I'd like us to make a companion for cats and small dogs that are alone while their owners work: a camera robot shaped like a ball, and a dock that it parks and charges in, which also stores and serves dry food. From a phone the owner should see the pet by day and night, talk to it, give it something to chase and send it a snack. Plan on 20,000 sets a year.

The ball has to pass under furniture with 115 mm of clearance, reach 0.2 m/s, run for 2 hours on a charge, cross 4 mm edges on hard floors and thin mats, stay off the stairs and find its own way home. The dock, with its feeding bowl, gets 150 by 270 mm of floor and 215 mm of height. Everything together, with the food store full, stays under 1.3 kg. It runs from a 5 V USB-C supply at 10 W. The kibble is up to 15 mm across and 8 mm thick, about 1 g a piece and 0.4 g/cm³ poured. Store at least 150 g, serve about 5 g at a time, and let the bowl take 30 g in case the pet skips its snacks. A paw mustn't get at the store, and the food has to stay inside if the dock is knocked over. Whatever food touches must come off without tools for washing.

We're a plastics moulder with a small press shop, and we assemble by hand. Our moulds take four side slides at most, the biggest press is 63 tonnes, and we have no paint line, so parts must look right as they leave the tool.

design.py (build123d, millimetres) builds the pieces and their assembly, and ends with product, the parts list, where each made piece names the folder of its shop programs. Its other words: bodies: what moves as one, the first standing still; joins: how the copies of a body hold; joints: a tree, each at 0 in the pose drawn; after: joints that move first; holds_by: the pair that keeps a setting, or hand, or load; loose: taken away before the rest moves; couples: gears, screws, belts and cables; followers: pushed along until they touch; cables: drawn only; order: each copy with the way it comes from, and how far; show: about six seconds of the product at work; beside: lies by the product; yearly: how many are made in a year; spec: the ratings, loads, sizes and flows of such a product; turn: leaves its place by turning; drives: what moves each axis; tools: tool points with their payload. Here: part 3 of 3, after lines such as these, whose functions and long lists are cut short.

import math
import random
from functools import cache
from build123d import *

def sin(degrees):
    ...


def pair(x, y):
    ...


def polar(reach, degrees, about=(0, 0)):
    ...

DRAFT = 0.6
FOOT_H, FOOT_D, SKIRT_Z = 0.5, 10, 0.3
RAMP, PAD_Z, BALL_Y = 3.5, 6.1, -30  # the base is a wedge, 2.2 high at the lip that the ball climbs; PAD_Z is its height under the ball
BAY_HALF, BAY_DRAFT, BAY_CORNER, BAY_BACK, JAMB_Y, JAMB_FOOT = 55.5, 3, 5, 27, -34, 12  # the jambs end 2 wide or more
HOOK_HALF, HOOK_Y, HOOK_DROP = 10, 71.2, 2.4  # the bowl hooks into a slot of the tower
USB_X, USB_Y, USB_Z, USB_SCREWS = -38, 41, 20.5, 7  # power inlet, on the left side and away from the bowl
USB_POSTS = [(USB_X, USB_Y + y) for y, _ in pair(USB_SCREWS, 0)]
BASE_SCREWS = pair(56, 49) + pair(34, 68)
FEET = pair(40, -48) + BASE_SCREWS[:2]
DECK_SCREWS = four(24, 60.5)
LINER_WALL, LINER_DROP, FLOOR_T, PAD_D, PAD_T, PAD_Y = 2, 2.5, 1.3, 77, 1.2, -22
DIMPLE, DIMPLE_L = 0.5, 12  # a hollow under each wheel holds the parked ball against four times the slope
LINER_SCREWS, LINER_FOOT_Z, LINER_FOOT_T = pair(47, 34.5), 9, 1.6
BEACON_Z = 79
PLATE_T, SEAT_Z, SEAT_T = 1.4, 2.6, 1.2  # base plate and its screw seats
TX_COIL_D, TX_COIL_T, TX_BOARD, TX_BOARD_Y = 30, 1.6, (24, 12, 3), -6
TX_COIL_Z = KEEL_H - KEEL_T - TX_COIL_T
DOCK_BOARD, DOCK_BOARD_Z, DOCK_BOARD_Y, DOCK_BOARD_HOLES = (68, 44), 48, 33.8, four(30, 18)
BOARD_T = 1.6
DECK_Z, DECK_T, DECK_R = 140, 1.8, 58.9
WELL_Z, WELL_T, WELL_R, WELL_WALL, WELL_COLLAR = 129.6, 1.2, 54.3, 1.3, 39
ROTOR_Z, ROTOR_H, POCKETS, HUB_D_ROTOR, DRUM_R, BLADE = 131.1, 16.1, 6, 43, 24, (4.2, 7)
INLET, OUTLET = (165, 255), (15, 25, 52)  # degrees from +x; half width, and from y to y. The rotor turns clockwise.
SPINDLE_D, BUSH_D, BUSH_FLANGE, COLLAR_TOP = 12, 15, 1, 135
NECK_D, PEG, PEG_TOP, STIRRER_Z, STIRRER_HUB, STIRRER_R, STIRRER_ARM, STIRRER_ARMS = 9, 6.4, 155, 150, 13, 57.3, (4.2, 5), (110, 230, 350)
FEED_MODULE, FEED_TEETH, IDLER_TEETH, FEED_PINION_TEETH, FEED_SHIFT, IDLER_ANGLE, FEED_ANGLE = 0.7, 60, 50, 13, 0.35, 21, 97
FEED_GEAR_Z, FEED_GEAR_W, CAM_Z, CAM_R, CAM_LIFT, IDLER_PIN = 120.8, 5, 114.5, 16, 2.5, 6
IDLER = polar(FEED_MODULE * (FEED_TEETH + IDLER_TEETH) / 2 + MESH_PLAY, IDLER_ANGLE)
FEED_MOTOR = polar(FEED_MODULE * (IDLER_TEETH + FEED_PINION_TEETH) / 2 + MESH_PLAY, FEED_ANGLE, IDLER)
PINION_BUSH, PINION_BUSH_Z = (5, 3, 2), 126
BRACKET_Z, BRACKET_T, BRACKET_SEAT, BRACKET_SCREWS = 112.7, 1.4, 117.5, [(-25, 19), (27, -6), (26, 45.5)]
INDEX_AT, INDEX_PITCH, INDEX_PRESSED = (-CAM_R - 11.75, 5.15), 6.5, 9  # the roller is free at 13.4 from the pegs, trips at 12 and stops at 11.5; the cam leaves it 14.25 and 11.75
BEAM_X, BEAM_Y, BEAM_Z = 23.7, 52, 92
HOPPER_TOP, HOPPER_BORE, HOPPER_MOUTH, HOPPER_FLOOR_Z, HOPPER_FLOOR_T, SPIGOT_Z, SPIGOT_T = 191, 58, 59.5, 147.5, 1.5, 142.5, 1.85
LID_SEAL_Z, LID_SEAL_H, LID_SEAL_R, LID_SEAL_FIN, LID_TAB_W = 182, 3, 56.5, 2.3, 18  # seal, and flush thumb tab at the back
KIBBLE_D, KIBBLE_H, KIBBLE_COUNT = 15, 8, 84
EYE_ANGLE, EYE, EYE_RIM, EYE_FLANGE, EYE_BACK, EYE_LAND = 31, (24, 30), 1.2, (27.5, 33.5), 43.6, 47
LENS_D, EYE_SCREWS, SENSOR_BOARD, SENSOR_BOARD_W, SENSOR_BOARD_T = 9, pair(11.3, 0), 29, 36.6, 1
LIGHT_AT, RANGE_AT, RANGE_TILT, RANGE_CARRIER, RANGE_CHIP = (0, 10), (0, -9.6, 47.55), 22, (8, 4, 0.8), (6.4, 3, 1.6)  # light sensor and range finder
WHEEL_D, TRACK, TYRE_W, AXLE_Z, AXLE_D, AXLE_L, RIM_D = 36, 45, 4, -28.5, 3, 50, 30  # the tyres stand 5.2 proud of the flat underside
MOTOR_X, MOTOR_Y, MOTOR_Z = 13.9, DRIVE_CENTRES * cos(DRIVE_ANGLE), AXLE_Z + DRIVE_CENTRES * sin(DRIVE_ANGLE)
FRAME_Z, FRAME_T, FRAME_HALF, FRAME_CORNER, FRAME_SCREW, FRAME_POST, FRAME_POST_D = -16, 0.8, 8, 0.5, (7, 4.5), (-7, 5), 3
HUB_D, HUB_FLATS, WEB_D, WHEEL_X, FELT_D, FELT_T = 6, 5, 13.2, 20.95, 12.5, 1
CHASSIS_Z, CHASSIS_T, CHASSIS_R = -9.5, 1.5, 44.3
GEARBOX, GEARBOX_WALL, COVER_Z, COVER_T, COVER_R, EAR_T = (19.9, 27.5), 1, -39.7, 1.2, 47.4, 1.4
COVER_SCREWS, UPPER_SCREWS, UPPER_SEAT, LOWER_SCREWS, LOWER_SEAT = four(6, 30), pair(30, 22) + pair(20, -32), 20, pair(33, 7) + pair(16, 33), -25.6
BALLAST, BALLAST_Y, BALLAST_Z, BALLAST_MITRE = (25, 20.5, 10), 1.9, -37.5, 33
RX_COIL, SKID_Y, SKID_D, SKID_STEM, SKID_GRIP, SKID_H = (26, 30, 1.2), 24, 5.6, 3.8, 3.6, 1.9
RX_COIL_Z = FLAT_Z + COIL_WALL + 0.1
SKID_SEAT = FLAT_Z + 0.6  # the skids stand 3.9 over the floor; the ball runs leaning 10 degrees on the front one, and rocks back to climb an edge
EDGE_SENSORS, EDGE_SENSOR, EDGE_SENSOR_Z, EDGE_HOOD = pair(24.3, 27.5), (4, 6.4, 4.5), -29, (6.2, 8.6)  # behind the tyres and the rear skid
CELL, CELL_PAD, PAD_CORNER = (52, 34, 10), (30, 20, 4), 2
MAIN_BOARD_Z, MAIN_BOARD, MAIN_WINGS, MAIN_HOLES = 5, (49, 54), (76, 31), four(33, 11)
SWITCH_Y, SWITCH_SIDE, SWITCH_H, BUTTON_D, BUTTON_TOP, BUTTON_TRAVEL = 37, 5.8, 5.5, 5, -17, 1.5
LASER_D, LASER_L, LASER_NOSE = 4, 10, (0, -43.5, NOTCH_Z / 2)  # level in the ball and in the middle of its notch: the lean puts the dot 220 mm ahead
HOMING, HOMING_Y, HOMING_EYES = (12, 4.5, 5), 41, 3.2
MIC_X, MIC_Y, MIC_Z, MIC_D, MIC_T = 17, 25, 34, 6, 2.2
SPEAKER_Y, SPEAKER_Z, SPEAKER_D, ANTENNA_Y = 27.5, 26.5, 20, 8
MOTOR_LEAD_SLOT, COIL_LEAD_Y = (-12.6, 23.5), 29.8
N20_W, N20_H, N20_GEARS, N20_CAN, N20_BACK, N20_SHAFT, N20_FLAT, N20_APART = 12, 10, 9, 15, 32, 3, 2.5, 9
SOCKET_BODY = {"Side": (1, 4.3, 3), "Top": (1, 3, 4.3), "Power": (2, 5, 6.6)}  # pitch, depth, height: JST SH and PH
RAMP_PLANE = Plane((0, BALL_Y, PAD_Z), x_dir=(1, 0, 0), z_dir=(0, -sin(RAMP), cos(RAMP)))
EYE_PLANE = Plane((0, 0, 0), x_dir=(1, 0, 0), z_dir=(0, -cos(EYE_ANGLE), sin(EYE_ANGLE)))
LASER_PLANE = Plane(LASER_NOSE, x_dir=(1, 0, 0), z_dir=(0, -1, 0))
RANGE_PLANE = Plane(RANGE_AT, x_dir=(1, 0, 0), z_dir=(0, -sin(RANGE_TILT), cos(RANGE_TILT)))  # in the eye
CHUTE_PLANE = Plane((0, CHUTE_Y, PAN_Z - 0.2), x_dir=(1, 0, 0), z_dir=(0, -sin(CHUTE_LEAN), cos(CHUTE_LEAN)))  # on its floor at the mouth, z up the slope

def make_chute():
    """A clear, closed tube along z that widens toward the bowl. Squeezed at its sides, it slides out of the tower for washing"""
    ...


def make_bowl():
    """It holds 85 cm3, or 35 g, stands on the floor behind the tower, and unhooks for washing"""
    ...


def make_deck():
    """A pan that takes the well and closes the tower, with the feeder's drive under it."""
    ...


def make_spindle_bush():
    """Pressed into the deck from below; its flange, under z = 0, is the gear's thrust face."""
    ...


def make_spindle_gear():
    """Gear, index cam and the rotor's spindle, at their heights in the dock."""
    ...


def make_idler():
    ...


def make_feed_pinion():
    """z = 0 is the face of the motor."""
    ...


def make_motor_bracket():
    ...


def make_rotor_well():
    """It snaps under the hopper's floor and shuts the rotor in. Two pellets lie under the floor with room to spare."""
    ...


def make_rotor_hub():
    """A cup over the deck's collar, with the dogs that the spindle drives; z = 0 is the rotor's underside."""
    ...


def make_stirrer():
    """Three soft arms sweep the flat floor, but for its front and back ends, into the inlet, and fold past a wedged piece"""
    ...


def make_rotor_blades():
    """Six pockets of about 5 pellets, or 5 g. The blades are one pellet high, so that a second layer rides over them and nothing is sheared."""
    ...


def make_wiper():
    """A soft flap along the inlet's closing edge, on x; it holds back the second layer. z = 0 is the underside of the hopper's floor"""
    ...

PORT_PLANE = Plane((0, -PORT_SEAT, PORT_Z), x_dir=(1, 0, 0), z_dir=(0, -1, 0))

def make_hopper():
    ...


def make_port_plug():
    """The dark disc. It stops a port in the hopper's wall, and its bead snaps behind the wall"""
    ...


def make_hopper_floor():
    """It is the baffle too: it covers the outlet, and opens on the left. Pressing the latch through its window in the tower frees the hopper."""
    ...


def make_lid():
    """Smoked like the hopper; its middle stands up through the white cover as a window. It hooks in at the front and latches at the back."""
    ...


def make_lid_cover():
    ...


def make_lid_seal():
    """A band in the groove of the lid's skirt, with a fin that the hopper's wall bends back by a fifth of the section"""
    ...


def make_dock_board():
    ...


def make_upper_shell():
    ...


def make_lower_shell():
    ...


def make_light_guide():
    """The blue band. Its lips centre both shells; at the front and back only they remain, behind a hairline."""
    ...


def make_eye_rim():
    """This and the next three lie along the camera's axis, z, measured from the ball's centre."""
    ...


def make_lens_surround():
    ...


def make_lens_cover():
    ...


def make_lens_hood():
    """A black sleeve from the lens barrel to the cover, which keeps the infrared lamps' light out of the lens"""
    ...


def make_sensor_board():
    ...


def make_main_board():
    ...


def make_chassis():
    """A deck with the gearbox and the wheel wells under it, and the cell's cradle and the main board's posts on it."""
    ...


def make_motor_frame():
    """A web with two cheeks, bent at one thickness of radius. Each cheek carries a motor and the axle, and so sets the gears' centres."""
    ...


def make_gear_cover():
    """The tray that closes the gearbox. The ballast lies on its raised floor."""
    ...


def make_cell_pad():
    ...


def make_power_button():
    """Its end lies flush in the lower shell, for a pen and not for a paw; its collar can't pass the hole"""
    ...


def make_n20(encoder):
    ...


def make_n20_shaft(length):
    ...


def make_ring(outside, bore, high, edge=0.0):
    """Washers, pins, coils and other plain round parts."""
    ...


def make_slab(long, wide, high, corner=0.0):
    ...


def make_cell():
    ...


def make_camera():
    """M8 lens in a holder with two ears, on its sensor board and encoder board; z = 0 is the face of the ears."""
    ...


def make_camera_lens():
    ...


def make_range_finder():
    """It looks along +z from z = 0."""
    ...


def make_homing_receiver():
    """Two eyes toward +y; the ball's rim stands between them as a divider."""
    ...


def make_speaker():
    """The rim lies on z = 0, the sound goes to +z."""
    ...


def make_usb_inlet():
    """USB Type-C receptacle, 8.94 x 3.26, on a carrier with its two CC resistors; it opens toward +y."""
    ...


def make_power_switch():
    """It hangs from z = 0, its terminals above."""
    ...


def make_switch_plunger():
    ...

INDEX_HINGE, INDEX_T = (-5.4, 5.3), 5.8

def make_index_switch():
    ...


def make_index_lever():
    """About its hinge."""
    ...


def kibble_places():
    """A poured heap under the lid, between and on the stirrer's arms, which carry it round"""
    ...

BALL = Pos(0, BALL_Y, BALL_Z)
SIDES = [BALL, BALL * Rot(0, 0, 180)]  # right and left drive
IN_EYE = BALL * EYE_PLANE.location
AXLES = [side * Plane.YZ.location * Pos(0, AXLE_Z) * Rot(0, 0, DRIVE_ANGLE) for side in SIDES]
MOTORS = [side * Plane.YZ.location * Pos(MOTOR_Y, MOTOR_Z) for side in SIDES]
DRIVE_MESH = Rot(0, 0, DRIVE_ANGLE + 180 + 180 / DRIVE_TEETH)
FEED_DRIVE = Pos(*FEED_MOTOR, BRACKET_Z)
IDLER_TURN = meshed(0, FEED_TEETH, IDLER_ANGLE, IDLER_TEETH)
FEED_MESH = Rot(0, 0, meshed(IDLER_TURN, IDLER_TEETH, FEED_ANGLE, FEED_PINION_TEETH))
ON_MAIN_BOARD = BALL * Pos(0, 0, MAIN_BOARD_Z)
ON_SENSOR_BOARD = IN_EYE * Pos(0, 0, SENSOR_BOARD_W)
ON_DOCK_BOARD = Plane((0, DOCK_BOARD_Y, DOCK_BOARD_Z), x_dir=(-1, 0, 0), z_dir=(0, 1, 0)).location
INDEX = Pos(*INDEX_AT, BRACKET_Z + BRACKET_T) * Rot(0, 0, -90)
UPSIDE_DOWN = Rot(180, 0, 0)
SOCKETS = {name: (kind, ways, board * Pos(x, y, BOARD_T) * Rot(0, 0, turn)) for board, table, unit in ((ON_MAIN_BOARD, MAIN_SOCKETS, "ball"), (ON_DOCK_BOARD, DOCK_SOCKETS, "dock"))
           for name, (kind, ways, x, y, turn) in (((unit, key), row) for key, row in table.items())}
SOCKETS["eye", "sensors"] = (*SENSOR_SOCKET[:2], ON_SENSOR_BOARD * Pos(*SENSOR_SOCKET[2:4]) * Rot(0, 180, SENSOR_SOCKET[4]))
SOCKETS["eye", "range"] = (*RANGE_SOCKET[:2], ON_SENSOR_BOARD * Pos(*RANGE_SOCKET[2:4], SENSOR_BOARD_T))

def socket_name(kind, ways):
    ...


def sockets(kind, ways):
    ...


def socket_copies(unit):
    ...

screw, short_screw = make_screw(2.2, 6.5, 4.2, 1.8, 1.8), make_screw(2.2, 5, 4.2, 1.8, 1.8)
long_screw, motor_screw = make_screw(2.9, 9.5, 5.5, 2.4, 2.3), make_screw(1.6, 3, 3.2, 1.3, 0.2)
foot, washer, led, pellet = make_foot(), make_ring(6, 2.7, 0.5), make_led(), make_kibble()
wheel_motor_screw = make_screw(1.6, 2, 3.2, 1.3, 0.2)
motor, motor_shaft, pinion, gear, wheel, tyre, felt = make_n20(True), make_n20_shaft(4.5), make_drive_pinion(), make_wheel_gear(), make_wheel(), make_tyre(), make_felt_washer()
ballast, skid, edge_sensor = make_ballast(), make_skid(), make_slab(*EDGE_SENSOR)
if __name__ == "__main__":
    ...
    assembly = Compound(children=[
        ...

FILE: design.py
        RAMP_PLANE.location * Pos(0, 0, TX_COIL_Z) * make_ring(TX_COIL_D, 12, TX_COIL_T),  # Transmitter coil-1
        Pos(0, TX_BOARD_Y, FOOT_H + PLATE_T) * make_slab(*TX_BOARD, 1),  # Transmitter board-1
        Pos(USB_X, USB_Y, USB_Z) * Rot(0, 0, 90) * make_usb_inlet(),  # Power inlet-1
        *[Pos(x, y, USB_Z + BOARD_T) * screw for x, y in USB_POSTS],  # Inlet screw
        *[Pos(x, y, LINER_FOOT_Z + LINER_FOOT_T) * screw for x, y in LINER_SCREWS],  # Liner screw
        *[Pos(x, y, SEAT_Z) * UPSIDE_DOWN * screw for x, y in BASE_SCREWS],  # Base screw
        *[Pos(x, y, FOOT_H) * foot for x, y in FEET],  # Foot
        ON_DOCK_BOARD * make_dock_board(),  # Dock board-1
        *[ON_DOCK_BOARD * Pos(x, y, BOARD_T) * screw for x, y in DOCK_BOARD_HOLES],  # Dock board screw
        Pos(0, BAY_BACK + LINER_WALL + 3.5, BEACON_Z) * Rot(90, 0, 0) * led,  # Beacon-1
        CHUTE_PLANE.location * make_chute(),  # Chute-1
        Location() * make_bowl(),  # Bowl-1
        Pos(-BEAM_X - 1, BEAM_Y, BEAM_Z) * Rot(0, 90, 0) * led,  # Beam lamp-1
        Pos(BEAM_X + 1, BEAM_Y, BEAM_Z) * Rot(0, -90, 0) * led,  # Beam sensor-1
        Location() * make_deck(),  # Deck-1
        *[Pos(x, y, DECK_Z + DECK_T) * long_screw for x, y in DECK_SCREWS],  # Deck screw
        Pos(0, 0, FEED_GEAR_Z + FEED_GEAR_W + 0.2 + BUSH_FLANGE) * make_spindle_bush(),  # Spindle bush-1
        Pos(*FEED_MOTOR, PINION_BUSH_Z) * make_ring(*PINION_BUSH, 0.2),  # Pinion bush-1
        Location() * make_spindle_gear(),  # Spindle gear-1
        Pos(*IDLER, FEED_GEAR_Z) * Rot(0, 0, IDLER_TURN) * make_idler(),  # Idler-1
        Location() * make_motor_bracket(),  # Motor bracket-1
        *[Pos(x, y, BRACKET_SEAT - BRACKET_T) * UPSIDE_DOWN * long_screw for x, y in BRACKET_SCREWS],  # Bracket screw
        FEED_DRIVE * make_n20(False),  # Feed motor-1
        FEED_DRIVE * FEED_MESH * make_n20_shaft(10),  # Feed motor shaft-1
        FEED_DRIVE * FEED_MESH * make_feed_pinion(),  # Feed pinion-1
        *[FEED_DRIVE * Pos(x, 0, BRACKET_T) * motor_screw for x, _ in pair(N20_APART / 2, 0)],  # Motor screw
        INDEX * make_index_switch(),  # Index switch-1
        INDEX * Pos(*INDEX_HINGE) * Rot(0, 0, -INDEX_PRESSED) * make_index_lever(),  # Index lever-1
        Location() * make_rotor_well(),  # Rotor well-1
        Pos(0, 0, ROTOR_Z) * make_rotor_hub(),  # Rotor hub-1
        Pos(0, 0, ROTOR_Z) * make_rotor_blades(),  # Rotor blades-1
        Pos(0, 0, STIRRER_Z) * make_stirrer(),  # Stirrer-1
        Pos(0, 0, HOPPER_FLOOR_Z) * Rot(0, 0, INLET[0]) * make_wiper(),  # Wiper-1
        Location() * make_hopper_floor(),  # Hopper floor-1
        Location() * make_hopper(),  # Hopper-1
        PORT_PLANE.location * make_port_plug(),  # Port plug-1
        Location() * make_lid(),  # Lid-1
        Pos(0, 0, HOPPER_TOP) * make_lid_cover(),  # Lid cover-1
        Pos(0, 0, LID_SEAL_Z) * make_lid_seal(),  # Lid seal-1
        *[place * pellet for place in kibble_places()],  # Kibble
        BALL * make_chassis(),  # Chassis-1
        BALL * make_gear_cover(),  # Gear cover-1
        *[BALL * Pos(x, y, AXLE_Z - EAR_T) * UPSIDE_DOWN * screw for x, y in COVER_SCREWS],  # Cover screw
        BALL * make_motor_frame(),  # Motor frame-1
        *[side * Pos(*FRAME_SCREW, FRAME_Z - FRAME_T) * UPSIDE_DOWN * screw for side in SIDES],  # Frame screw
        *[place * Pos(x, 0, MOTOR_X + FRAME_T) * wheel_motor_screw for place in MOTORS for x, _ in pair(N20_APART / 2, 0)],  # Wheel motor screw
        AXLES[0] * Pos(0, 0, -AXLE_L / 2) * make_ring(AXLE_D, 0, AXLE_L, 0.3),  # Axle-1
        *[place * Pos(0, 0, MOTOR_X) * motor for place in MOTORS],  # Wheel motor
        *[place * Pos(0, 0, MOTOR_X) * DRIVE_MESH * motor_shaft for place in MOTORS],  # Wheel motor shaft
        *[place * DRIVE_MESH * pinion for place in MOTORS],  # Drive pinion
        *[place * gear for place in AXLES],  # Wheel gear
        *[place * Pos(0, 0, WHEEL_X - FELT_T) * felt for place in AXLES],  # Felt washer
        *[place * wheel for place in AXLES],  # Wheel
        *[place * tyre for place in AXLES],  # Tyre
        *[side * Pos(0, BALLAST_Y, BALLAST_Z + BALLAST[2] / 2) * ballast for side in SIDES],  # Ballast
        BALL * Pos(0, 0, RX_COIL_Z) * make_slab(*RX_COIL, 10),  # Receiver coil-1
        *[BALL * Pos(x, y, EDGE_SENSOR_Z) * edge_sensor for x, y in EDGE_SENSORS],  # Edge sensor
        ON_MAIN_BOARD * UPSIDE_DOWN * make_cell_pad(),  # Cell pad-1
        BALL * Pos(0, 0, CHASSIS_Z + CHASSIS_T) * make_cell(),  # Cell-1
        ON_MAIN_BOARD * make_main_board(),  # Main board-1
        *[ON_MAIN_BOARD * Pos(x, y, BOARD_T) * screw for x, y in MAIN_HOLES],  # Main board screw
        BALL * Pos(0, SWITCH_Y, CHASSIS_Z) * make_power_switch(),  # Power switch-1
        BALL * Pos(0, SWITCH_Y, CHASSIS_Z) * make_switch_plunger(),  # Switch plunger-1
        BALL * make_power_button(),  # Power button-1
        BALL * LASER_PLANE.location * Pos(0, 0, -LASER_L) * make_ring(LASER_D, 0, LASER_L, 0.3),  # Laser-1
        BALL * Pos(0, HOMING_Y) * make_homing_receiver(),  # Homing receiver-1
        BALL * Pos(MIC_X, MIC_Y, MIC_Z - MIC_T) * make_ring(MIC_D, 0, MIC_T, 0.2),  # Microphone-1
        BALL * make_upper_shell(),  # Upper shell-1
        BALL * make_light_guide(),  # Light guide-1
        BALL * make_lower_shell(),  # Lower shell-1
        *[BALL * Pos(x, y, UPPER_SEAT - EAR_T) * UPSIDE_DOWN * screw for x, y in UPPER_SCREWS],  # Upper screw
        *[BALL * Pos(x, y, LOWER_SEAT - EAR_T) * UPSIDE_DOWN * screw for x, y in LOWER_SCREWS],  # Lower screw
        *[side * Pos(0, SKID_Y, SKID_SEAT) * skid for side in SIDES],  # Skid
        IN_EYE * make_eye_rim(),  # Eye rim-1
        IN_EYE * make_lens_surround(),  # Lens surround-1
        IN_EYE * make_lens_cover(),  # Lens cover-1
        IN_EYE * make_lens_hood(),  # Lens hood-1
        IN_EYE * RANGE_PLANE.location * make_range_finder(),  # Range finder-1
        ON_SENSOR_BOARD * make_sensor_board(),  # Sensor board-1
        ON_SENSOR_BOARD * make_camera(),  # Camera-1
        IN_EYE * Pos(0, 0, EYE_LAND - 1.1) * make_camera_lens(),  # Camera lens-1
        *[ON_SENSOR_BOARD * Pos(x, y, -1.2) * UPSIDE_DOWN * screw for x, y in EYE_SCREWS],  # Camera screw
        BALL * Pos(0, SPEAKER_Y, SPEAKER_Z) * make_speaker(),  # Loudspeaker-1
        BALL * Pos(0, ANTENNA_Y, 35) * Rot(90 + DRAFT, 0, 0) * Pos(0, 4.2) * make_slab(24, 8, 0.3, 1),  # Aerial-1
        *sockets("Side", 2),  # Side socket 2 way
        *sockets("Side", 3),  # Side socket 3 way
        *sockets("Side", 4),  # Side socket 4 way
        *sockets("Side", 6),  # Side socket 6 way
        *sockets("Top", 2),  # Top socket 2 way
        *sockets("Top", 4),  # Top socket 4 way
        *sockets("Top", 6),  # Top socket 6 way
        *sockets("Power", 2),  # Power socket 2 way
        *sockets("Power", 3),  # Power socket 3 way
    ])


# ================================================================ Product
def copies(name, count):
    return [f"{name}-{k + 1}" for k in range(count)]


def made(material, finish, **more):
    return {"material": material, "finish": finish, **more}


def bought(name, material, finish, grams, **more):
    return {"bought": name, "material": material, "finish": finish, "grams": grams, **more}


def spot(place, *point):
    return list((place * Pos(*point)).position)


def put(names, way=None, travel=30, **more):
    return {"put": [names] if isinstance(names, str) else names, **({"from": list(way), "travel": travel} if way else {}), **more}


def plug(unit, name, aside=0.0):
    """A point just outside a plug, and the one where a core enters it, aside from its middle."""
    kind, _, place = SOCKETS[unit, name]
    _, deep, high = SOCKET_BODY[kind]
    return [spot(place, aside, -deep / 2 - out, high / 2) if kind == "Side" else spot(place, aside, 0, high + out) for out in (2.5, 1.5)]


def core(body, d, colour, points):
    """A wire through points; at each it runs from the one before toward the one after."""
    legs = [(Vector(b) - Vector(a)).normalized() for a, b in zip(points, points[1:])]
    ways = [(before + after).normalized() for before, after in zip(legs[:1] + legs, legs + legs[-1:])]
    return {"d": d, "finish": f"{colour} plastic", "through": [[body, list(p), list(way)] for p, way in zip(points, ways)]}

def lead(unit, socket, d, *points, colours=("red", "black"), across=(1, 0, 0), poles=None, place=None, pins=None):
    """Cores side by side, from a part to its socket on the unit's board, the first on pin 1. poles: from one of the part's terminals to the next. pins: those that the cores enter, if not each in turn."""
    kind, ways, seat = SOCKETS[unit, socket]
    body, place = "dock" if unit == "dock" else "ball", place or {"dock": Location(), "ball": BALL, "eye": IN_EYE}[unit]
    apart = Vector(spot(place, *across)) - place.position
    pitch, hand = SOCKET_BODY[kind][0], math.copysign(1, Plane(seat).x_dir.dot(apart))
    steps = [hand * (k - (len(colours) - 1) / 2) for k in range(len(colours))]
    spread = [Vector(poles) if poles and k == 0 else apart * d for k in range(len(points))]
    return [core(body, d, colour, [Vector(spot(place, *p)) + aside * step for p, aside in zip(points, spread)] + plug(unit, socket, pitch * (pin - (ways + 1) / 2)))
            for colour, step, pin in zip(colours, steps, pins or range(1, ways + 1))]


def slack(centre, radius, start, sweep, low, high):
    """Points of a lead's spare length, coiled under the upper shell."""
    steps = round(abs(sweep) / 45)
    return [(*polar(radius, start + sweep * k / steps, centre), low + (high - low) * k / steps) for k in range(steps + 1)]


THREE, FOUR = ("red", "white", "black"), ("red", "white", "green", "black")
UP, DOWN, AHEAD, BEHIND, RIGHT, LEFT = (0, 0, 1), (0, 0, -1), (0, -1, 0), (0, 1, 0), (1, 0, 0), (-1, 0, 0)
OUTWARD, INWARD, DOWN_RAMP = tuple(EYE_PLANE.z_dir), tuple(-EYE_PLANE.z_dir), tuple(-RAMP_PLANE.y_dir)
WHITE, BLACK = "#f4f3f0 plastic", "black plastic"
WHEEL_MOTOR = "micro metal gear motor N20, 6 V, 200 rpm, 75:1, encoder, 4.5 mm shaft"
FEED_MOTOR_NAME, INDEX_NAME = "micro metal gear motor N20, 6 V, 30 rpm", "roller lever microswitch 12.8 x 6.5 x 5.8, 30 V 0.1 A, with lead"
SWITCH_NAME, CAMERA_NAME = "latching push switch 5.8 x 5.8, 30 V 0.1 A", "USB camera module 1080p with H.264 encoder (2 Mbit/s), M8 lens, no infrared filter, 3.3 V 0.8 W"
CHARGER_NAME = "Qi transmitter module 5 V 5 W with foreign-object detection and thermistor: 30 mm coil on ferrite, and its board"
N20_THREADS = [{"male": False, "d": 1.6, "pitch": 0.35, "from": [x, 0, 0], "to": [x, 0, -1.5]} for x, _ in pair(N20_APART / 2, 0)]
TRAVEL = (PAD_Z - DIMPLE) / sin(RAMP) - 1  # out of the bay, until the wheels are on the room's floor
WHEEL_TURN = 360 / (math.pi * WHEEL_D)  # degrees a millimetre

PIECES = {
    "Tower": made("ABS", WHITE),
    "Base plate": made("ABS", WHITE),
    "Liner": made("ABS", "#77736e plastic"),
    "Bay floor": made("ABS", "#9b9793 plastic"),
    "Parking pad": made("PC", "#26262b plastic"),
    "Base weight": made("steel DC01", "zinc steel"),
    "Wall bracket": made("steel DC01", "zinc steel"),
    "Chute": made("copolyester", "clear"),
    "Bowl": made("PP", WHITE),
    "Deck": made("PP", WHITE),
    "Spindle bush": made("acetal (POM)", WHITE),
    "Spindle gear": made("PA6", "#e6dfc8 plastic"),
    "Idler": made("acetal (POM)", WHITE),
    "Feed pinion": made("PA6", "#e6dfc8 plastic"),
    "Motor bracket": made("PC-ABS", BLACK),
    "Rotor hub": made("acetal (POM)", WHITE),
    "Rotor blades": made("TPU", "#a9a7a5 plastic"),
    "Rotor well": made("PP", "#a9a7a5 plastic"),
    "Wiper": made("silicone", "#a9a7a5 plastic"),
    "Stirrer": made("TPU", "#a9a7a5 plastic"),
    "Hopper floor": made("copolyester", "#a9a7a5 plastic"),
    "Hopper": made("copolyester", "#5e5c5a clear"),
    "Port plug": made("TPU", "#3c3a35 plastic"),
    "Lid": made("copolyester", "#565452 clear"),
    "Lid cover": made("ABS", WHITE),
    "Lid seal": made("silicone", "#b0b0b0 clear"),
    "Dock board": made("FR4", "green plastic"),
    "Upper shell": made("ABS", WHITE),
    "Lower shell": made("ABS", WHITE),
    "Light guide": made("PC", "#3a3fdc plastic"),
    "Eye rim": made("ABS", "#cfcdcb plastic"),
    "Lens surround": made("PC", "#0c0c0e plastic"),  # a black that passes infrared
    "Lens cover": made("PC", "#18181c clear"),
    "Lens hood": made("silicone", "black rubber"),
    "Motor frame": made("steel DC01", "zinc steel"),
    "Chassis": made("PC-ABS", "#34363a plastic"),
    "Gear cover": made("PC-ABS", "#34363a plastic"),
    "Drive pinion": made("PA6", "#e6dfc8 plastic"),
    "Wheel gear": made("acetal (POM)", WHITE),
    "Wheel": made("acetal (POM)", BLACK),
    "Tyre": made("silicone", "black rubber"),
    "Felt washer": made("felt", "grey felt"),
    "Skid": made("acetal (POM)", WHITE),
    "Ballast": made("mild steel S235", "zinc steel"),
    "Cell pad": made("foam", "black foam"),
    "Power button": made("ABS", WHITE),
    "Main board": made("FR4", "green plastic"),
    "Sensor board": made("FR4", BLACK),
}

product = {
    "name": "Ball robot with feeder dock",
    "yearly": 20000,
    "pieces": {
        **{name: {"folder": name.lower().replace(" ", "_"), **entry} for name, entry in PIECES.items()},
        **{f"{name} screw": {"bought": "TAPPING 2.2x6.5"} for name in ("Inlet", "Liner", "Base", "Wall bracket", "Dock board", "Cover", "Frame", "Main board", "Upper", "Lower", "Camera")},
        **{f"{name} screw": {"bought": "TAPPING 2.9x9.5"} for name in ("Deck", "Bracket")},
        "Weight screw": {"bought": "TAPPING 2.2x5"},
        "Motor screw": {"bought": "ISO7045 M1.6x3"},  # with a locking patch
        "Wheel motor screw": {"bought": "ISO7045 M1.6x2"},  # likewise
        "Washer": {"bought": "ISO7089 M2.5"},
        "Foot": {"bought": "FOOT 10x0.5"},
        "Axle": {"bought": "ISO2338 3x50"},
        "Wheel motor": bought(WHEEL_MOTOR, "steel", "zinc steel", 10.5, threads=N20_THREADS),
        "Wheel motor shaft": bought(WHEEL_MOTOR, "steel", "steel", 1.2),
        "Feed motor": bought(FEED_MOTOR_NAME, "steel", "zinc steel", 8.5, threads=N20_THREADS),
        "Feed motor shaft": bought(FEED_MOTOR_NAME, "steel", "steel", 1.5),
        "Index switch": bought(INDEX_NAME, "pbt", BLACK, 0.5),
        "Index lever": bought(INDEX_NAME, "stainless steel 301", "stainless steel", 0.1),
        "Power switch": bought(SWITCH_NAME, "pbt", BLACK, 0.4),
        "Switch plunger": bought(SWITCH_NAME, "acetal", "blue plastic", 0.05),
        "Camera": bought(CAMERA_NAME, "plastic", "#101014 plastic", 5),
        "Camera lens": bought(CAMERA_NAME, "glass", "#1d1a38 plastic", 0.1),
        "Cell": bought("lithium pouch cell 103450, 3.7 V, 2 Ah, with protection board and thermistor", "cell in aluminium foil", "aluminium", 35),
        "Receiver coil": bought("Qi receiver 5 V 1 A, 26 x 30 coil with ferrite and rectifier", "copper and ferrite", "copper", 3.5),
        "Transmitter coil": bought(CHARGER_NAME, "copper and ferrite", "copper", 6),
        "Transmitter board": bought(CHARGER_NAME, "FR4", "green plastic", 1.5),
        "Power inlet": bought("USB-C socket on a carrier, 5 V 3 A", "FR4 and steel", "steel", 1.6),
        "Pinion bush": bought("oiled plain bush 3 x 5 x 2", "sintered bronze", "bronze", 0.17),
        "Edge sensor": bought("reflective infrared sensor with lenses and divider, 5 to 30 mm, with lead, 3.3 V", "epoxy", BLACK, 0.3),
        "Range finder": bought("time-of-flight sensor VL53L7CX, 8 x 8 zones over 60 x 60 degrees, on a carrier with lead, 3.3 V 0.3 W", "epoxy", BLACK, 0.2),
        "Homing receiver": bought("twin infrared receiver, 38 kHz, with lead, 3.3 V", "epoxy", BLACK, 0.5),
        "Laser": bought("red dot laser module 4 x 10, class 1, 3 V 15 mA", "brass", "brass", 0.7),
        "Microphone": bought("electret microphone 6 x 2.2 with lead, 2 V", "aluminium", "aluminium", 0.2),
        "Loudspeaker": bought("film loudspeaker 20 x 4 with lead, 8 ohm, 0.5 W", "zinc steel", "zinc steel", 2.5),
        "Aerial": bought("flexible 2.4 GHz aerial 24 x 8, self-adhesive, U.FL lead", "polyimide", BLACK, 0.3),
        "Beacon": bought("infrared LED 3 mm, 940 nm, 1.3 V 0.015 W", "epoxy", "#30304a plastic", 0.15),
        "Beam lamp": bought("infrared LED 3 mm, 940 nm, 1.3 V 0.015 W", "epoxy", "#30304a plastic", 0.15),
        "Beam sensor": bought("phototransistor 3 mm, 940 nm", "epoxy", BLACK, 0.15),
        **{socket_name(kind, ways): bought(f"JST {'PH' if kind == 'Power' else 'SH'} {ways}-way {'side' if kind == 'Side' else 'top'}-entry socket with plug", "PA6",
            "#efe9d8 plastic", 0.08 * ways)
           for kind, ways, _ in SOCKETS.values()},
        "Kibble": bought("dry pet food pellet 15 x 8", "food", "#a8683c plastic", 1, prop=True, rattles=True),
    },
    "bodies": {
        "dock": ["Base plate-1", "Tower-1"],
        "ball": [f"{name}-1" for name in ("Chassis", "Gear cover", "Axle", "Receiver coil", "Cell pad", "Cell", "Main board", "Power switch", "Laser", "Microphone",
                                          "Upper shell", "Light guide", "Lower shell", "Eye rim", "Lens surround", "Lens cover", "Sensor board", "Camera",
                                          "Camera lens", "Lens hood", "Range finder", "Homing receiver", "Motor frame", "Loudspeaker", "Aerial")]
                + [copy for name in ("Wheel motor", "Ballast", "Edge sensor", "Skid", "Camera screw", "Frame screw") for copy in copies(name, 2)]
                + [copy for name in ("Cover", "Main board", "Upper", "Lower", "Wheel motor") for copy in copies(f"{name} screw", 4)] + socket_copies("ball") + socket_copies("eye"),
        **{f"{side} wheel": [f"{name}-{k}" for name in ("Wheel gear", "Wheel", "Tyre", "Felt washer")] for k, side in ((1, "right"), (2, "left"))},
        **{f"{side} motor": [f"Wheel motor shaft-{k}", f"Drive pinion-{k}"] for k, side in ((1, "right"), (2, "left"))},
        "button": ["Switch plunger-1", "Power button-1"],
        "rotor": ["Spindle gear-1", "Rotor hub-1", "Rotor blades-1", "Stirrer-1", *copies("Kibble", KIBBLE_COUNT)],
        "idler": ["Idler-1"],
        "feed motor": ["Feed motor shaft-1", "Feed pinion-1"],
        "index lever": ["Index lever-1"],
    },
    "joins": [
        *[[foot, "Base plate-1", "glue"] for foot in copies("Foot", 4)],
        ["Transmitter coil-1", "Base plate-1", "glue"], ["Transmitter board-1", "Base plate-1", "glue"], ["Parking pad-1", "Bay floor-1", "glue"],
        ["Bay floor-1", "Tower-1", "glue"], ["Bay floor-1", "Base plate-1", "glue"],  # transfer tape, which peels when the tower is to come off
        ["Beacon-1", "Liner-1", "glue"], ["Beam lamp-1", "Liner-1", "glue"], ["Beam sensor-1", "Liner-1", "glue"],
        # These five fits only locate: each piece lies between a shoulder and its neighbour, and flats or keys carry the torque.
        ["Spindle bush-1", "Deck-1", "press"], ["Pinion bush-1", "Deck-1", "press"], ["Index switch-1", "Motor bracket-1", "press"],
        ["Feed pinion-1", "Feed motor shaft-1", "press"], ["Rotor blades-1", "Rotor hub-1", "press"],
        # All that food touches comes off by hand, for washing.
        ["Stirrer-1", "Rotor hub-1", "press"], ["Wiper-1", "Hopper floor-1", "snap"], ["Rotor well-1", "Hopper floor-1", "snap"],
        ["Hopper floor-1", "Tower-1", "snap"], ["Hopper floor-1", "Deck-1", "snap"], ["Chute-1", "Tower-1", "snap"], ["Lid-1", "Hopper-1", "snap"],
        ["Hopper-1", "Hopper floor-1", "weld"],
        ["Port plug-1", "Hopper-1", "snap"], ["Lid cover-1", "Lid-1", "glue"], ["Lid seal-1", "Lid-1", "press"],
        ["Lid seal-1", "Hopper-1", "press"],
        # Pinions and wheels sit on flats, and the walls of gearbox and wheel wells keep them on.
        *[[f"{a}-{k}", f"{b}-{k}", how] for k in (1, 2)
          for a, b, how in (("Drive pinion", "Wheel motor shaft", "press"), ("Wheel", "Wheel gear", "press"), ("Tyre", "Wheel", "press"))],
        *[[copy, on, how] for name, on, how in (("Edge sensor", "Chassis-1", "glue"), ("Skid", "Lower shell-1", "snap"), ("Ballast", "Gear cover-1", "glue"))
          for copy in copies(name, 2)],
        ["Cell pad-1", "Main board-1", "glue"], ["Power switch-1", "Chassis-1", "glue"], ["Power button-1", "Switch plunger-1", "press"],
        ["Laser-1", "Chassis-1", "glue"], ["Microphone-1", "Upper shell-1", "glue"], ["Loudspeaker-1", "Upper shell-1", "glue"], ["Aerial-1", "Upper shell-1", "glue"],
        ["Camera lens-1", "Camera-1", "glue"], ["Eye rim-1", "Upper shell-1", "glue"], ["Lens surround-1", "Eye rim-1", "glue"],
        ["Lens cover-1", "Lens surround-1", "glue"], ["Range finder-1", "Lens surround-1", "glue"], ["Lens hood-1", "Camera-1", "press"],
        ["Receiver coil-1", "Gear cover-1", "glue"], ["Homing receiver-1", "Chassis-1", "glue"],
        *[[copy, board, "solder"] for unit, board in (("ball", "Main board-1"), ("eye", "Sensor board-1"), ("dock", "Dock board-1")) for copy in socket_copies(unit)],
    ],
    "joints": [
        {"name": "travel", "type": "turn-slide", "on": "dock", "moves": "ball", "at": spot(BALL, 0, 0, AXLE_Z), "axis": list(DOWN_RAMP), "about": list(RAMP_PLANE.z_dir),
         "range": {"slide": [0, TRAVEL], "turn": [-180, 180]}, "after": {"travel.slide": TRAVEL}, "loose": True},
        *[{"name": f"{side} {part}", "type": "hinge", "on": "ball", "moves": f"{side} {part}", "at": spot(places[k], 0, 0, x), "axis": list(RIGHT)}
          for k, side in enumerate(("right", "left")) for part, places, x in (("wheel", AXLES, TRACK / 2), ("motor", MOTORS, MOTOR_X))],
        {"name": "power button", "type": "slide", "on": "ball", "moves": "button", "at": spot(BALL, 0, SWITCH_Y, BUTTON_TOP), "axis": list(UP),
         "range": [0, BUTTON_TRAVEL], "holds_by": ["Switch plunger-1", "Power switch-1"]},  # the switch's own latch
        {"name": "rotor", "type": "hinge", "on": "dock", "moves": "rotor", "at": [0, 0, WELL_Z], "axis": list(UP)},
        {"name": "idler", "type": "hinge", "on": "dock", "moves": "idler", "at": [*IDLER, FEED_GEAR_Z], "axis": list(UP)},
        {"name": "feed motor", "type": "hinge", "on": "dock", "moves": "feed motor", "at": [*FEED_MOTOR, BRACKET_Z], "axis": list(UP)},
        {"name": "index lever", "type": "hinge", "on": "dock", "moves": "index lever", "at": spot(INDEX, *INDEX_HINGE, INDEX_T / 2), "axis": list(DOWN),
         "range": [-INDEX_PRESSED, 10.5 - INDEX_PRESSED]},
    ],
    "couples": [
        *[{"follows": f"{side} motor", "drive": f"{side} wheel", "ratio": -1, "between": [f"Drive pinion-{k}", f"Wheel gear-{k}"]}
          for k, side in ((1, "right"), (2, "left"))],
        {"follows": "idler", "drive": "rotor", "ratio": -FEED_TEETH / IDLER_TEETH, "between": ["Idler-1", "Spindle gear-1"]},
        {"follows": "feed motor", "drive": "idler", "ratio": -IDLER_TEETH / FEED_PINION_TEETH, "between": ["Feed pinion-1", "Idler-1"]},
    ],
    "beside": ["Bowl-1"],  # it stands on the room's floor; its hook only keeps it from being pushed away
    "followers": [{"joint": "index lever", "between": ["Index lever-1", "Spindle gear-1"], "toward": -1}],
    # Wheels: 200 rpm and 0.06 N m at 6 V give 123 rpm (0.23 m/s) and 0.033 N m on the cell's 3.7 V; the dock's lip asks 0.013 N m of each, and a 5 mm edge 0.019.
    #   The range finder sees the floor from 140 mm ahead of the axle, wider than the track, and the ball stops in 10 mm from its own pace of 0.15 m/s.
    #   It backs at 0.05 m/s, with the edge sensors 27 mm behind the axle, and docks backward, steering by the beacon until the keel takes its wheels.
    # Rotor: 25 rpm at 5 V, through 13:50:60, gives 5.4 rpm, or a portion in 2 s; stirrer and blades ask 0.05 to 0.16 N m. On a jam it backs off and tries again.
    "drives": [
        *[{"joint": f"{side} wheel", "by": [f"Wheel motor-{k}", f"Wheel motor shaft-{k}"], "rated": 0.0135, "peak": 0.033, "speed": 740}
          for k, side in ((1, "right"), (2, "left"))],
        {"joint": "rotor", "by": ["Feed motor-1", "Feed motor shaft-1"], "rated": 0.22, "peak": 0.68, "speed": 32},
    ],
    "tools": [{"on": "Camera-1", "at": spot(IN_EYE, 0, 0, EYE_LAND), "payload_kg": 0}],
    # Dock rail: 5 V, 3 A from the USB-C inlet, through a 2.5 A fuse, to the dock board, which makes 3.3 V (0.5 A) for its radio controller.
    #   Feed motor (0.35 A stalled): DRV8837, "motor" lead, on the outer pins of a 3-way plug, which can't be swapped with the 2-way plugs that carry 5 V.
    #   Index switch: an input, "index" lead. Qi module (1.4 A), which rules its own coil: "coil" lead, through a 2 A load switch.
    #   The feed driver's sleep pin, inverted, enables that switch, so that coil and feed motor never draw together.
    #   Beacon and beam lamp (10 mA each): outputs. Beam sensor: an input.
    # Ball rails: 3.7 V, 2 A from the protected cell, "cell" lead with its thermistor; 5 V, 1 A from the Qi receiver, to the TP4056 charger and past it to the load,
    #   so that the charge ends; 3.3 V, 2 A from a step-down converter, of which radio, camera, range finder and lamps take 0.85 A at most.
    #   Wheel motors (0.25 A stalled each): a DRV8837 each, on the cell; each six-core lead carries the motor and its encoder. The drivers brake by shorting the windings.
    #   Camera: USB, four cores. Sensor board, with the range finder: I2C and the infrared lamps, six cores. Edge sensors and microphone: analogue inputs.
    #   Homing receiver: two inputs. Loudspeaker: PAM8302. Laser: a MOSFET.
    #   There is no stop button: the power switch turns off the converter, and with it the drivers, whose sleep pins are pulled low.
    # The leads to the upper shell are 120 mm long or more, and are plugged in while it lies beside the chassis.
    "cables": [
        *lead("ball", "laser", 0.6, spot(LASER_PLANE.location, 0, 0, -LASER_L), (-2, -30.5, -0.4), (-7, -31, 1.5), (-11, -33, 5), (-11.5, -31.5, 7.7)),
        *[wire for socket, side in (("right motor", SIDES[0]), ("left motor", SIDES[1]))
          for wire in lead("ball", socket, 0.9, (MOTOR_LEAD_SLOT[0], 21.3, MOTOR_Z + N20_H / 2), (*MOTOR_LEAD_SLOT, CHASSIS_Z + 0.7), (-11.8, 28.5, -2.5), (-10.8, 32.5, 3.5),
              (-10.3, 31.6, 6.9), colours=("red", "black", "white"), place=side)],
        *[wire for socket, (x, y) in zip(("right edge", "left edge"), EDGE_SENSORS)
          for wire in lead("ball", socket, 0.5, (x, y, EDGE_SENSOR_Z + EDGE_SENSOR[2]), (x, y, -12), (x, y, -5), (0.9 * x, 31.5, 2.5), (0.84 * x, 31.6, 6.8), colours=THREE)],
        *lead("ball", "coil", 0.7, (5.2, 14, -39.5), (5.2, 18.5, -39.2), (5.2, 22, -38.3), (5.2, 26, -36.9), (4, 29.3, -34.8), (1, 30.2, -31), (0, COIL_LEAD_Y, -25),
            (0, COIL_LEAD_Y, -8), (-2.5, 32, 2), (-3.6, 31.4, 6.8)),
        *lead("ball", "switch", 0.6, (0, SWITCH_Y, CHASSIS_Z + 3), (1.5, 36, 1), (2.8, 32.6, 7), poles=(2, 0, 0)),
        *lead("ball", "homing", 0.5, (4, HOMING_Y - HOMING[1] / 2, 0), (5, 36.3, 0.8), (8, 35, 4), (10.5, 32.3, 7.6), colours=FOUR),
        *lead("ball", "cell", 1.2, (CELL[0] / 2, 0, -3), (35, 0, -2), (40.8, 0, 4), (41.3, 0, 13), (38, 0, 19.5), (33, 0, 21), (29.6, 0, 18.2),
            colours=("red", "black", "white"), across=(0, 1, 0)),
        *lead("ball", "microphone", 0.6, (MIC_X, MIC_Y, MIC_Z - MIC_T), (17, 24, 27), (16, 18, 24), *slack((13, 3), 10, 60, -420, 23, 19), (22.5, -10, 19), (21, -20, 19), (20.5, -22.5, 16)),
        *lead("ball", "speaker", 0.7, (6.3, SPEAKER_Y, SPEAKER_Z - 2.5), (6.3, 27, 19), (1, 20, 16), *slack((-12, 3), 10, 100, 440, 15, 18), (-21.5, -10, 19), (-20.3, -20, 19),
            (-20, -22.5, 16)),
        *lead("ball", "camera", 0.5, spot(EYE_PLANE.location, 0, 5, SENSOR_BOARD_W - 12), (0, -15, 15.6), (1, -9, 16), *slack((-7, 2), 9, 0, 540, 19, 28), (-14, -8, 26),
            (-9, -14, 22), (-7, -15.5, 17), colours=FOUR),
        *lead("ball", "sensors", 0.5, Vector(plug("eye", "sensors")[1]) - BALL.position, (0, -14, 22.5), *slack((7, 2), 9, 180, -540, 23, 31), (14, -7, 28),
            (8.5, -13, 22), (6, -15.5, 17), colours=("red", "white", "yellow", "green", "blue", "black"), poles=(1, 0, 0)),
        *lead("eye", "range", 0.4, spot(RANGE_PLANE.location, 0, 0, -RANGE_CHIP[2] - RANGE_CARRIER[2]), (0, -9, 43), (0, -11.5, 41.7), (0, -16, 41.7), (0, -17.9, 40.6), (0, -17, 39.3), colours=FOUR),
        core("ball", 0.8, "black", [spot(BALL, *p) for p in ((0, ANTENNA_Y - 0.3, 36), (-1, 5, 34), *slack((-3, 0), 9.5, 170, 560, 32, 15), (2, 8, 14.5), (-2, 9.8, 13),
            (-3, 9.8, MAIN_BOARD_Z + BOARD_T + 3.2))]),  # coaxial
        *lead("dock", "supply", 1.4, (USB_X + 2.5, USB_Y, USB_Z + BOARD_T), (-35, 42.5, 26.5), (-31, 47, 31.5), (-26, 50, 36), (-23.3, 47.8, 38.5)),
        *lead("dock", "coil", 1, (5, TX_BOARD_Y + 2, FOOT_H + PLATE_T + TX_BOARD[2]), (5, -1, 5.8), (5, 4, 6.05), (7, 16, 6.1), (9, 29, 6.3), (14, 38, 10), (22, 49, 22),
            (23, 50.7, 34), (23, 48, 38.4)),
        *[core("dock", 0.8, "red", [(x, BALL_Y + TX_COIL_D / 2, 7), (x, -13, 6.5), (x, -11, 5.4), (x, -10, FOOT_H + PLATE_T + TX_BOARD[2])]) for x, _ in pair(1, 0)],
        *lead("dock", "motor", 1, (*FEED_MOTOR, BRACKET_Z - 27), (33, 37, 79), (31, 46, 70), (26, 52, 55), (18, 53, 47), (11, 54, 53), (9.5, 50, 60), poles=(8, 0, 0), pins=(1, 3)),
        *lead("dock", "index", 0.6, spot(INDEX, -2.54, -5, INDEX_T / 2), (-36.5, 9, 117), (-38.5, 15, 116), (-39, 28, 113.5), (-38, 37, 104), (-36, 44, 80), (-30, 50, 56),
            (-20, 52, 47), (-11, 52, 53), (-9, 47, 60.5), poles=(0, -5.08, 0)),
        *lead("dock", "beacon", 0.6, (0, BAY_BACK + LINER_WALL + 7.5, BEACON_Z), (0, 38.9, 79), (0, 41, 76.7), (0, 39, 74.5), poles=(2.5, 0, 0)),
        *[wire for socket, side in (("beam lamp", -1), ("beam sensor", 1))
          for wire in lead("dock", socket, 0.6, (side * (BEAM_X + 5), BEAM_Y, BEAM_Z), (side * 32, 52, 90.5), (side * 31.5, 50, 84), (side * 26, 44, 79.5), (side * 22, 38.5, 77),
              across=UP, poles=(0, 0, 2.5))],
    ],
    "order": [
        put("Base plate-1"), put("Base weight-1", UP), put(copies("Washer", 2), UP), put(copies("Weight screw", 2), UP), put(["Transmitter coil-1", "Transmitter board-1"], UP),
        {"group": "dock board", "steps": [put("Dock board-1"), put(socket_copies("dock"), BEHIND)]},
        {"group": "liner", "steps": [put("Liner-1"), put(["Beacon-1", "Beam lamp-1", "Beam sensor-1"], BEHIND), put("@dock board", BEHIND), put(copies("Dock board screw", 4), BEHIND)]},
        put("@liner", UP, 60), put(copies("Liner screw", 2), UP), put("Power inlet-1", path=[[0, 0, 1], [0, 40, 1]]), put(copies("Inlet screw", 2), UP),
        put("Tower-1", UP, 150), put(copies("Base screw", 4), DOWN), put(copies("Foot", 4), DOWN),
        put("Wall bracket-1", RIGHT), put(copies("Wall bracket screw", 2), RIGHT),
        {"group": "feed drive", "steps": [put("Motor bracket-1"), put(["Feed motor-1", "Feed motor shaft-1"], DOWN), put(copies("Motor screw", 2), UP),
            put("Feed pinion-1", UP), put(["Index switch-1", "Index lever-1"], UP), put("Idler-1", UP), put("Spindle gear-1", UP)]},
        {"group": "deck", "steps": [put("Deck-1"), put(["Spindle bush-1", "Pinion bush-1"], DOWN), put("@feed drive", DOWN), put(copies("Bracket screw", 3), DOWN)]},
        put("@deck", UP, 70), put(copies("Deck screw", 4), UP),  # its two leads are then plugged in straight through the chute's window
        put("Chute-1", -CHUTE_PLANE.z_dir, 110), put("Bowl-1", path=[[0, 0, HOOK_DROP + 0.4], [0, 40, HOOK_DROP + 0.4]]),
        {"group": "floor", "steps": [put("Bay floor-1"), put("Parking pad-1", RAMP_PLANE.z_dir)]},
        put("@floor", path=[list(RAMP_PLANE.z_dir * 4), list(RAMP_PLANE.y_dir * -130)]),
        {"group": "rotor", "steps": [put("Rotor hub-1"), put("Rotor blades-1", UP)]},
        {"group": "hopper", "steps": [put("Hopper floor-1"), put("Hopper-1", UP), put("Port plug-1", AHEAD), put("Wiper-1", DOWN), put("@rotor", DOWN), put("Rotor well-1", DOWN),
            put("Stirrer-1", UP, 50)]},
        put("@hopper", UP),
        *[put(pellet, UP, 50) for pellet in copies("Kibble", KIBBLE_COUNT)],
        {"group": "lid", "steps": [put("Lid-1"), put("Lid cover-1", UP), put("Lid seal-1", DOWN)]}, put("@lid", UP),
        *[{"group": f"{side} wheel", "steps": [put(f"Wheel-{k}"), put(f"Tyre-{k}", way)]} for k, side, way in ((1, "right", RIGHT), (2, "left", LEFT))],
        {"group": "drive", "steps": [put("Motor frame-1"), *[step for k, out, back in ((1, RIGHT, LEFT), (2, LEFT, RIGHT)) for step in (
            put([f"Wheel motor-{k}", f"Wheel motor shaft-{k}"], back), put(copies("Wheel motor screw", 4)[2 * k - 2:2 * k], out), put(f"Drive pinion-{k}", out))],
            put("Axle-1", RIGHT, 50), put("Wheel gear-1", RIGHT), put("Wheel gear-2", LEFT), put("Felt washer-1", RIGHT), put("Felt washer-2", LEFT),
            put("@right wheel", RIGHT), put("@left wheel", LEFT)]},
        {"group": "tray", "steps": [put("Gear cover-1"), put(copies("Ballast", 2), UP), put("Receiver coil-1", DOWN)]},
        {"group": "main board", "steps": [put("Main board-1"), put(socket_copies("ball"), UP), put("Cell pad-1", DOWN)]},
        {"group": "sensor board", "steps": [put("Sensor board-1"), put(socket_copies("eye")[0], INWARD), put(socket_copies("eye")[1], OUTWARD)]},
        {"group": "eye", "steps": [put("Lens surround-1"), put("Range finder-1", OUTWARD), put("@sensor board", INWARD), put(["Camera-1", "Camera lens-1"], INWARD),
            put(copies("Camera screw", 2), INWARD), put("Lens hood-1", OUTWARD), put("Lens cover-1", OUTWARD), put("Eye rim-1", OUTWARD)]},
        {"group": "head", "steps": [put("Upper shell-1"), put("@eye", INWARD, 25), put(["Loudspeaker-1", "Microphone-1"], DOWN), put("Aerial-1", DOWN),
            put("Light guide-1", DOWN)]},
        {"group": "belly", "steps": [put("Lower shell-1"), put(copies("Skid", 2), DOWN)]},
        {"group": "ball", "steps": [
            put("Chassis-1"), put("@drive", DOWN, 40), put(copies("Frame screw", 2), DOWN), put("@tray", DOWN), put(copies("Cover screw", 4), DOWN),
            put(["Power switch-1", "Switch plunger-1"], DOWN), put("Power button-1", DOWN), put(copies("Edge sensor", 2), DOWN),
            put("Cell-1", UP, 40), put("@main board", UP), put(copies("Main board screw", 4), UP), put(["Laser-1", "Homing receiver-1"], UP),
            put("@head", UP, 50), put(copies("Upper screw", 4), DOWN, 70), put("@belly", DOWN, 70), put(copies("Lower screw", 4), DOWN)]},
        put("@ball", DOWN_RAMP, 120),
    ],
    "show": [
        {"move": {"travel.slide": TRAVEL, "right wheel": TRAVEL * WHEEL_TURN, "left wheel": TRAVEL * WHEEL_TURN}, "seconds": 1.5},
        {"move": {"travel.turn": 70, "right wheel": TRAVEL * WHEEL_TURN + 70 * TRACK / WHEEL_D, "left wheel": TRAVEL * WHEEL_TURN - 70 * TRACK / WHEEL_D},
            "seconds": 0.8},
        {"move": {"rotor": -2 * 360 / POCKETS}, "light": True, "seconds": 2, "steady": True},
        {"move": {"travel.turn": 0, "right wheel": TRAVEL * WHEEL_TURN, "left wheel": TRAVEL * WHEEL_TURN}, "seconds": 0.8},
        {"move": {"travel.slide": 0, "right wheel": 0, "left wheel": 0}, "seconds": 1.5},
    ],
    "spec": {"size": [134, 243, HOPPER_TOP], "grams": 1068, "volts": 5, "watts": 10, "run_hours": 2},
}
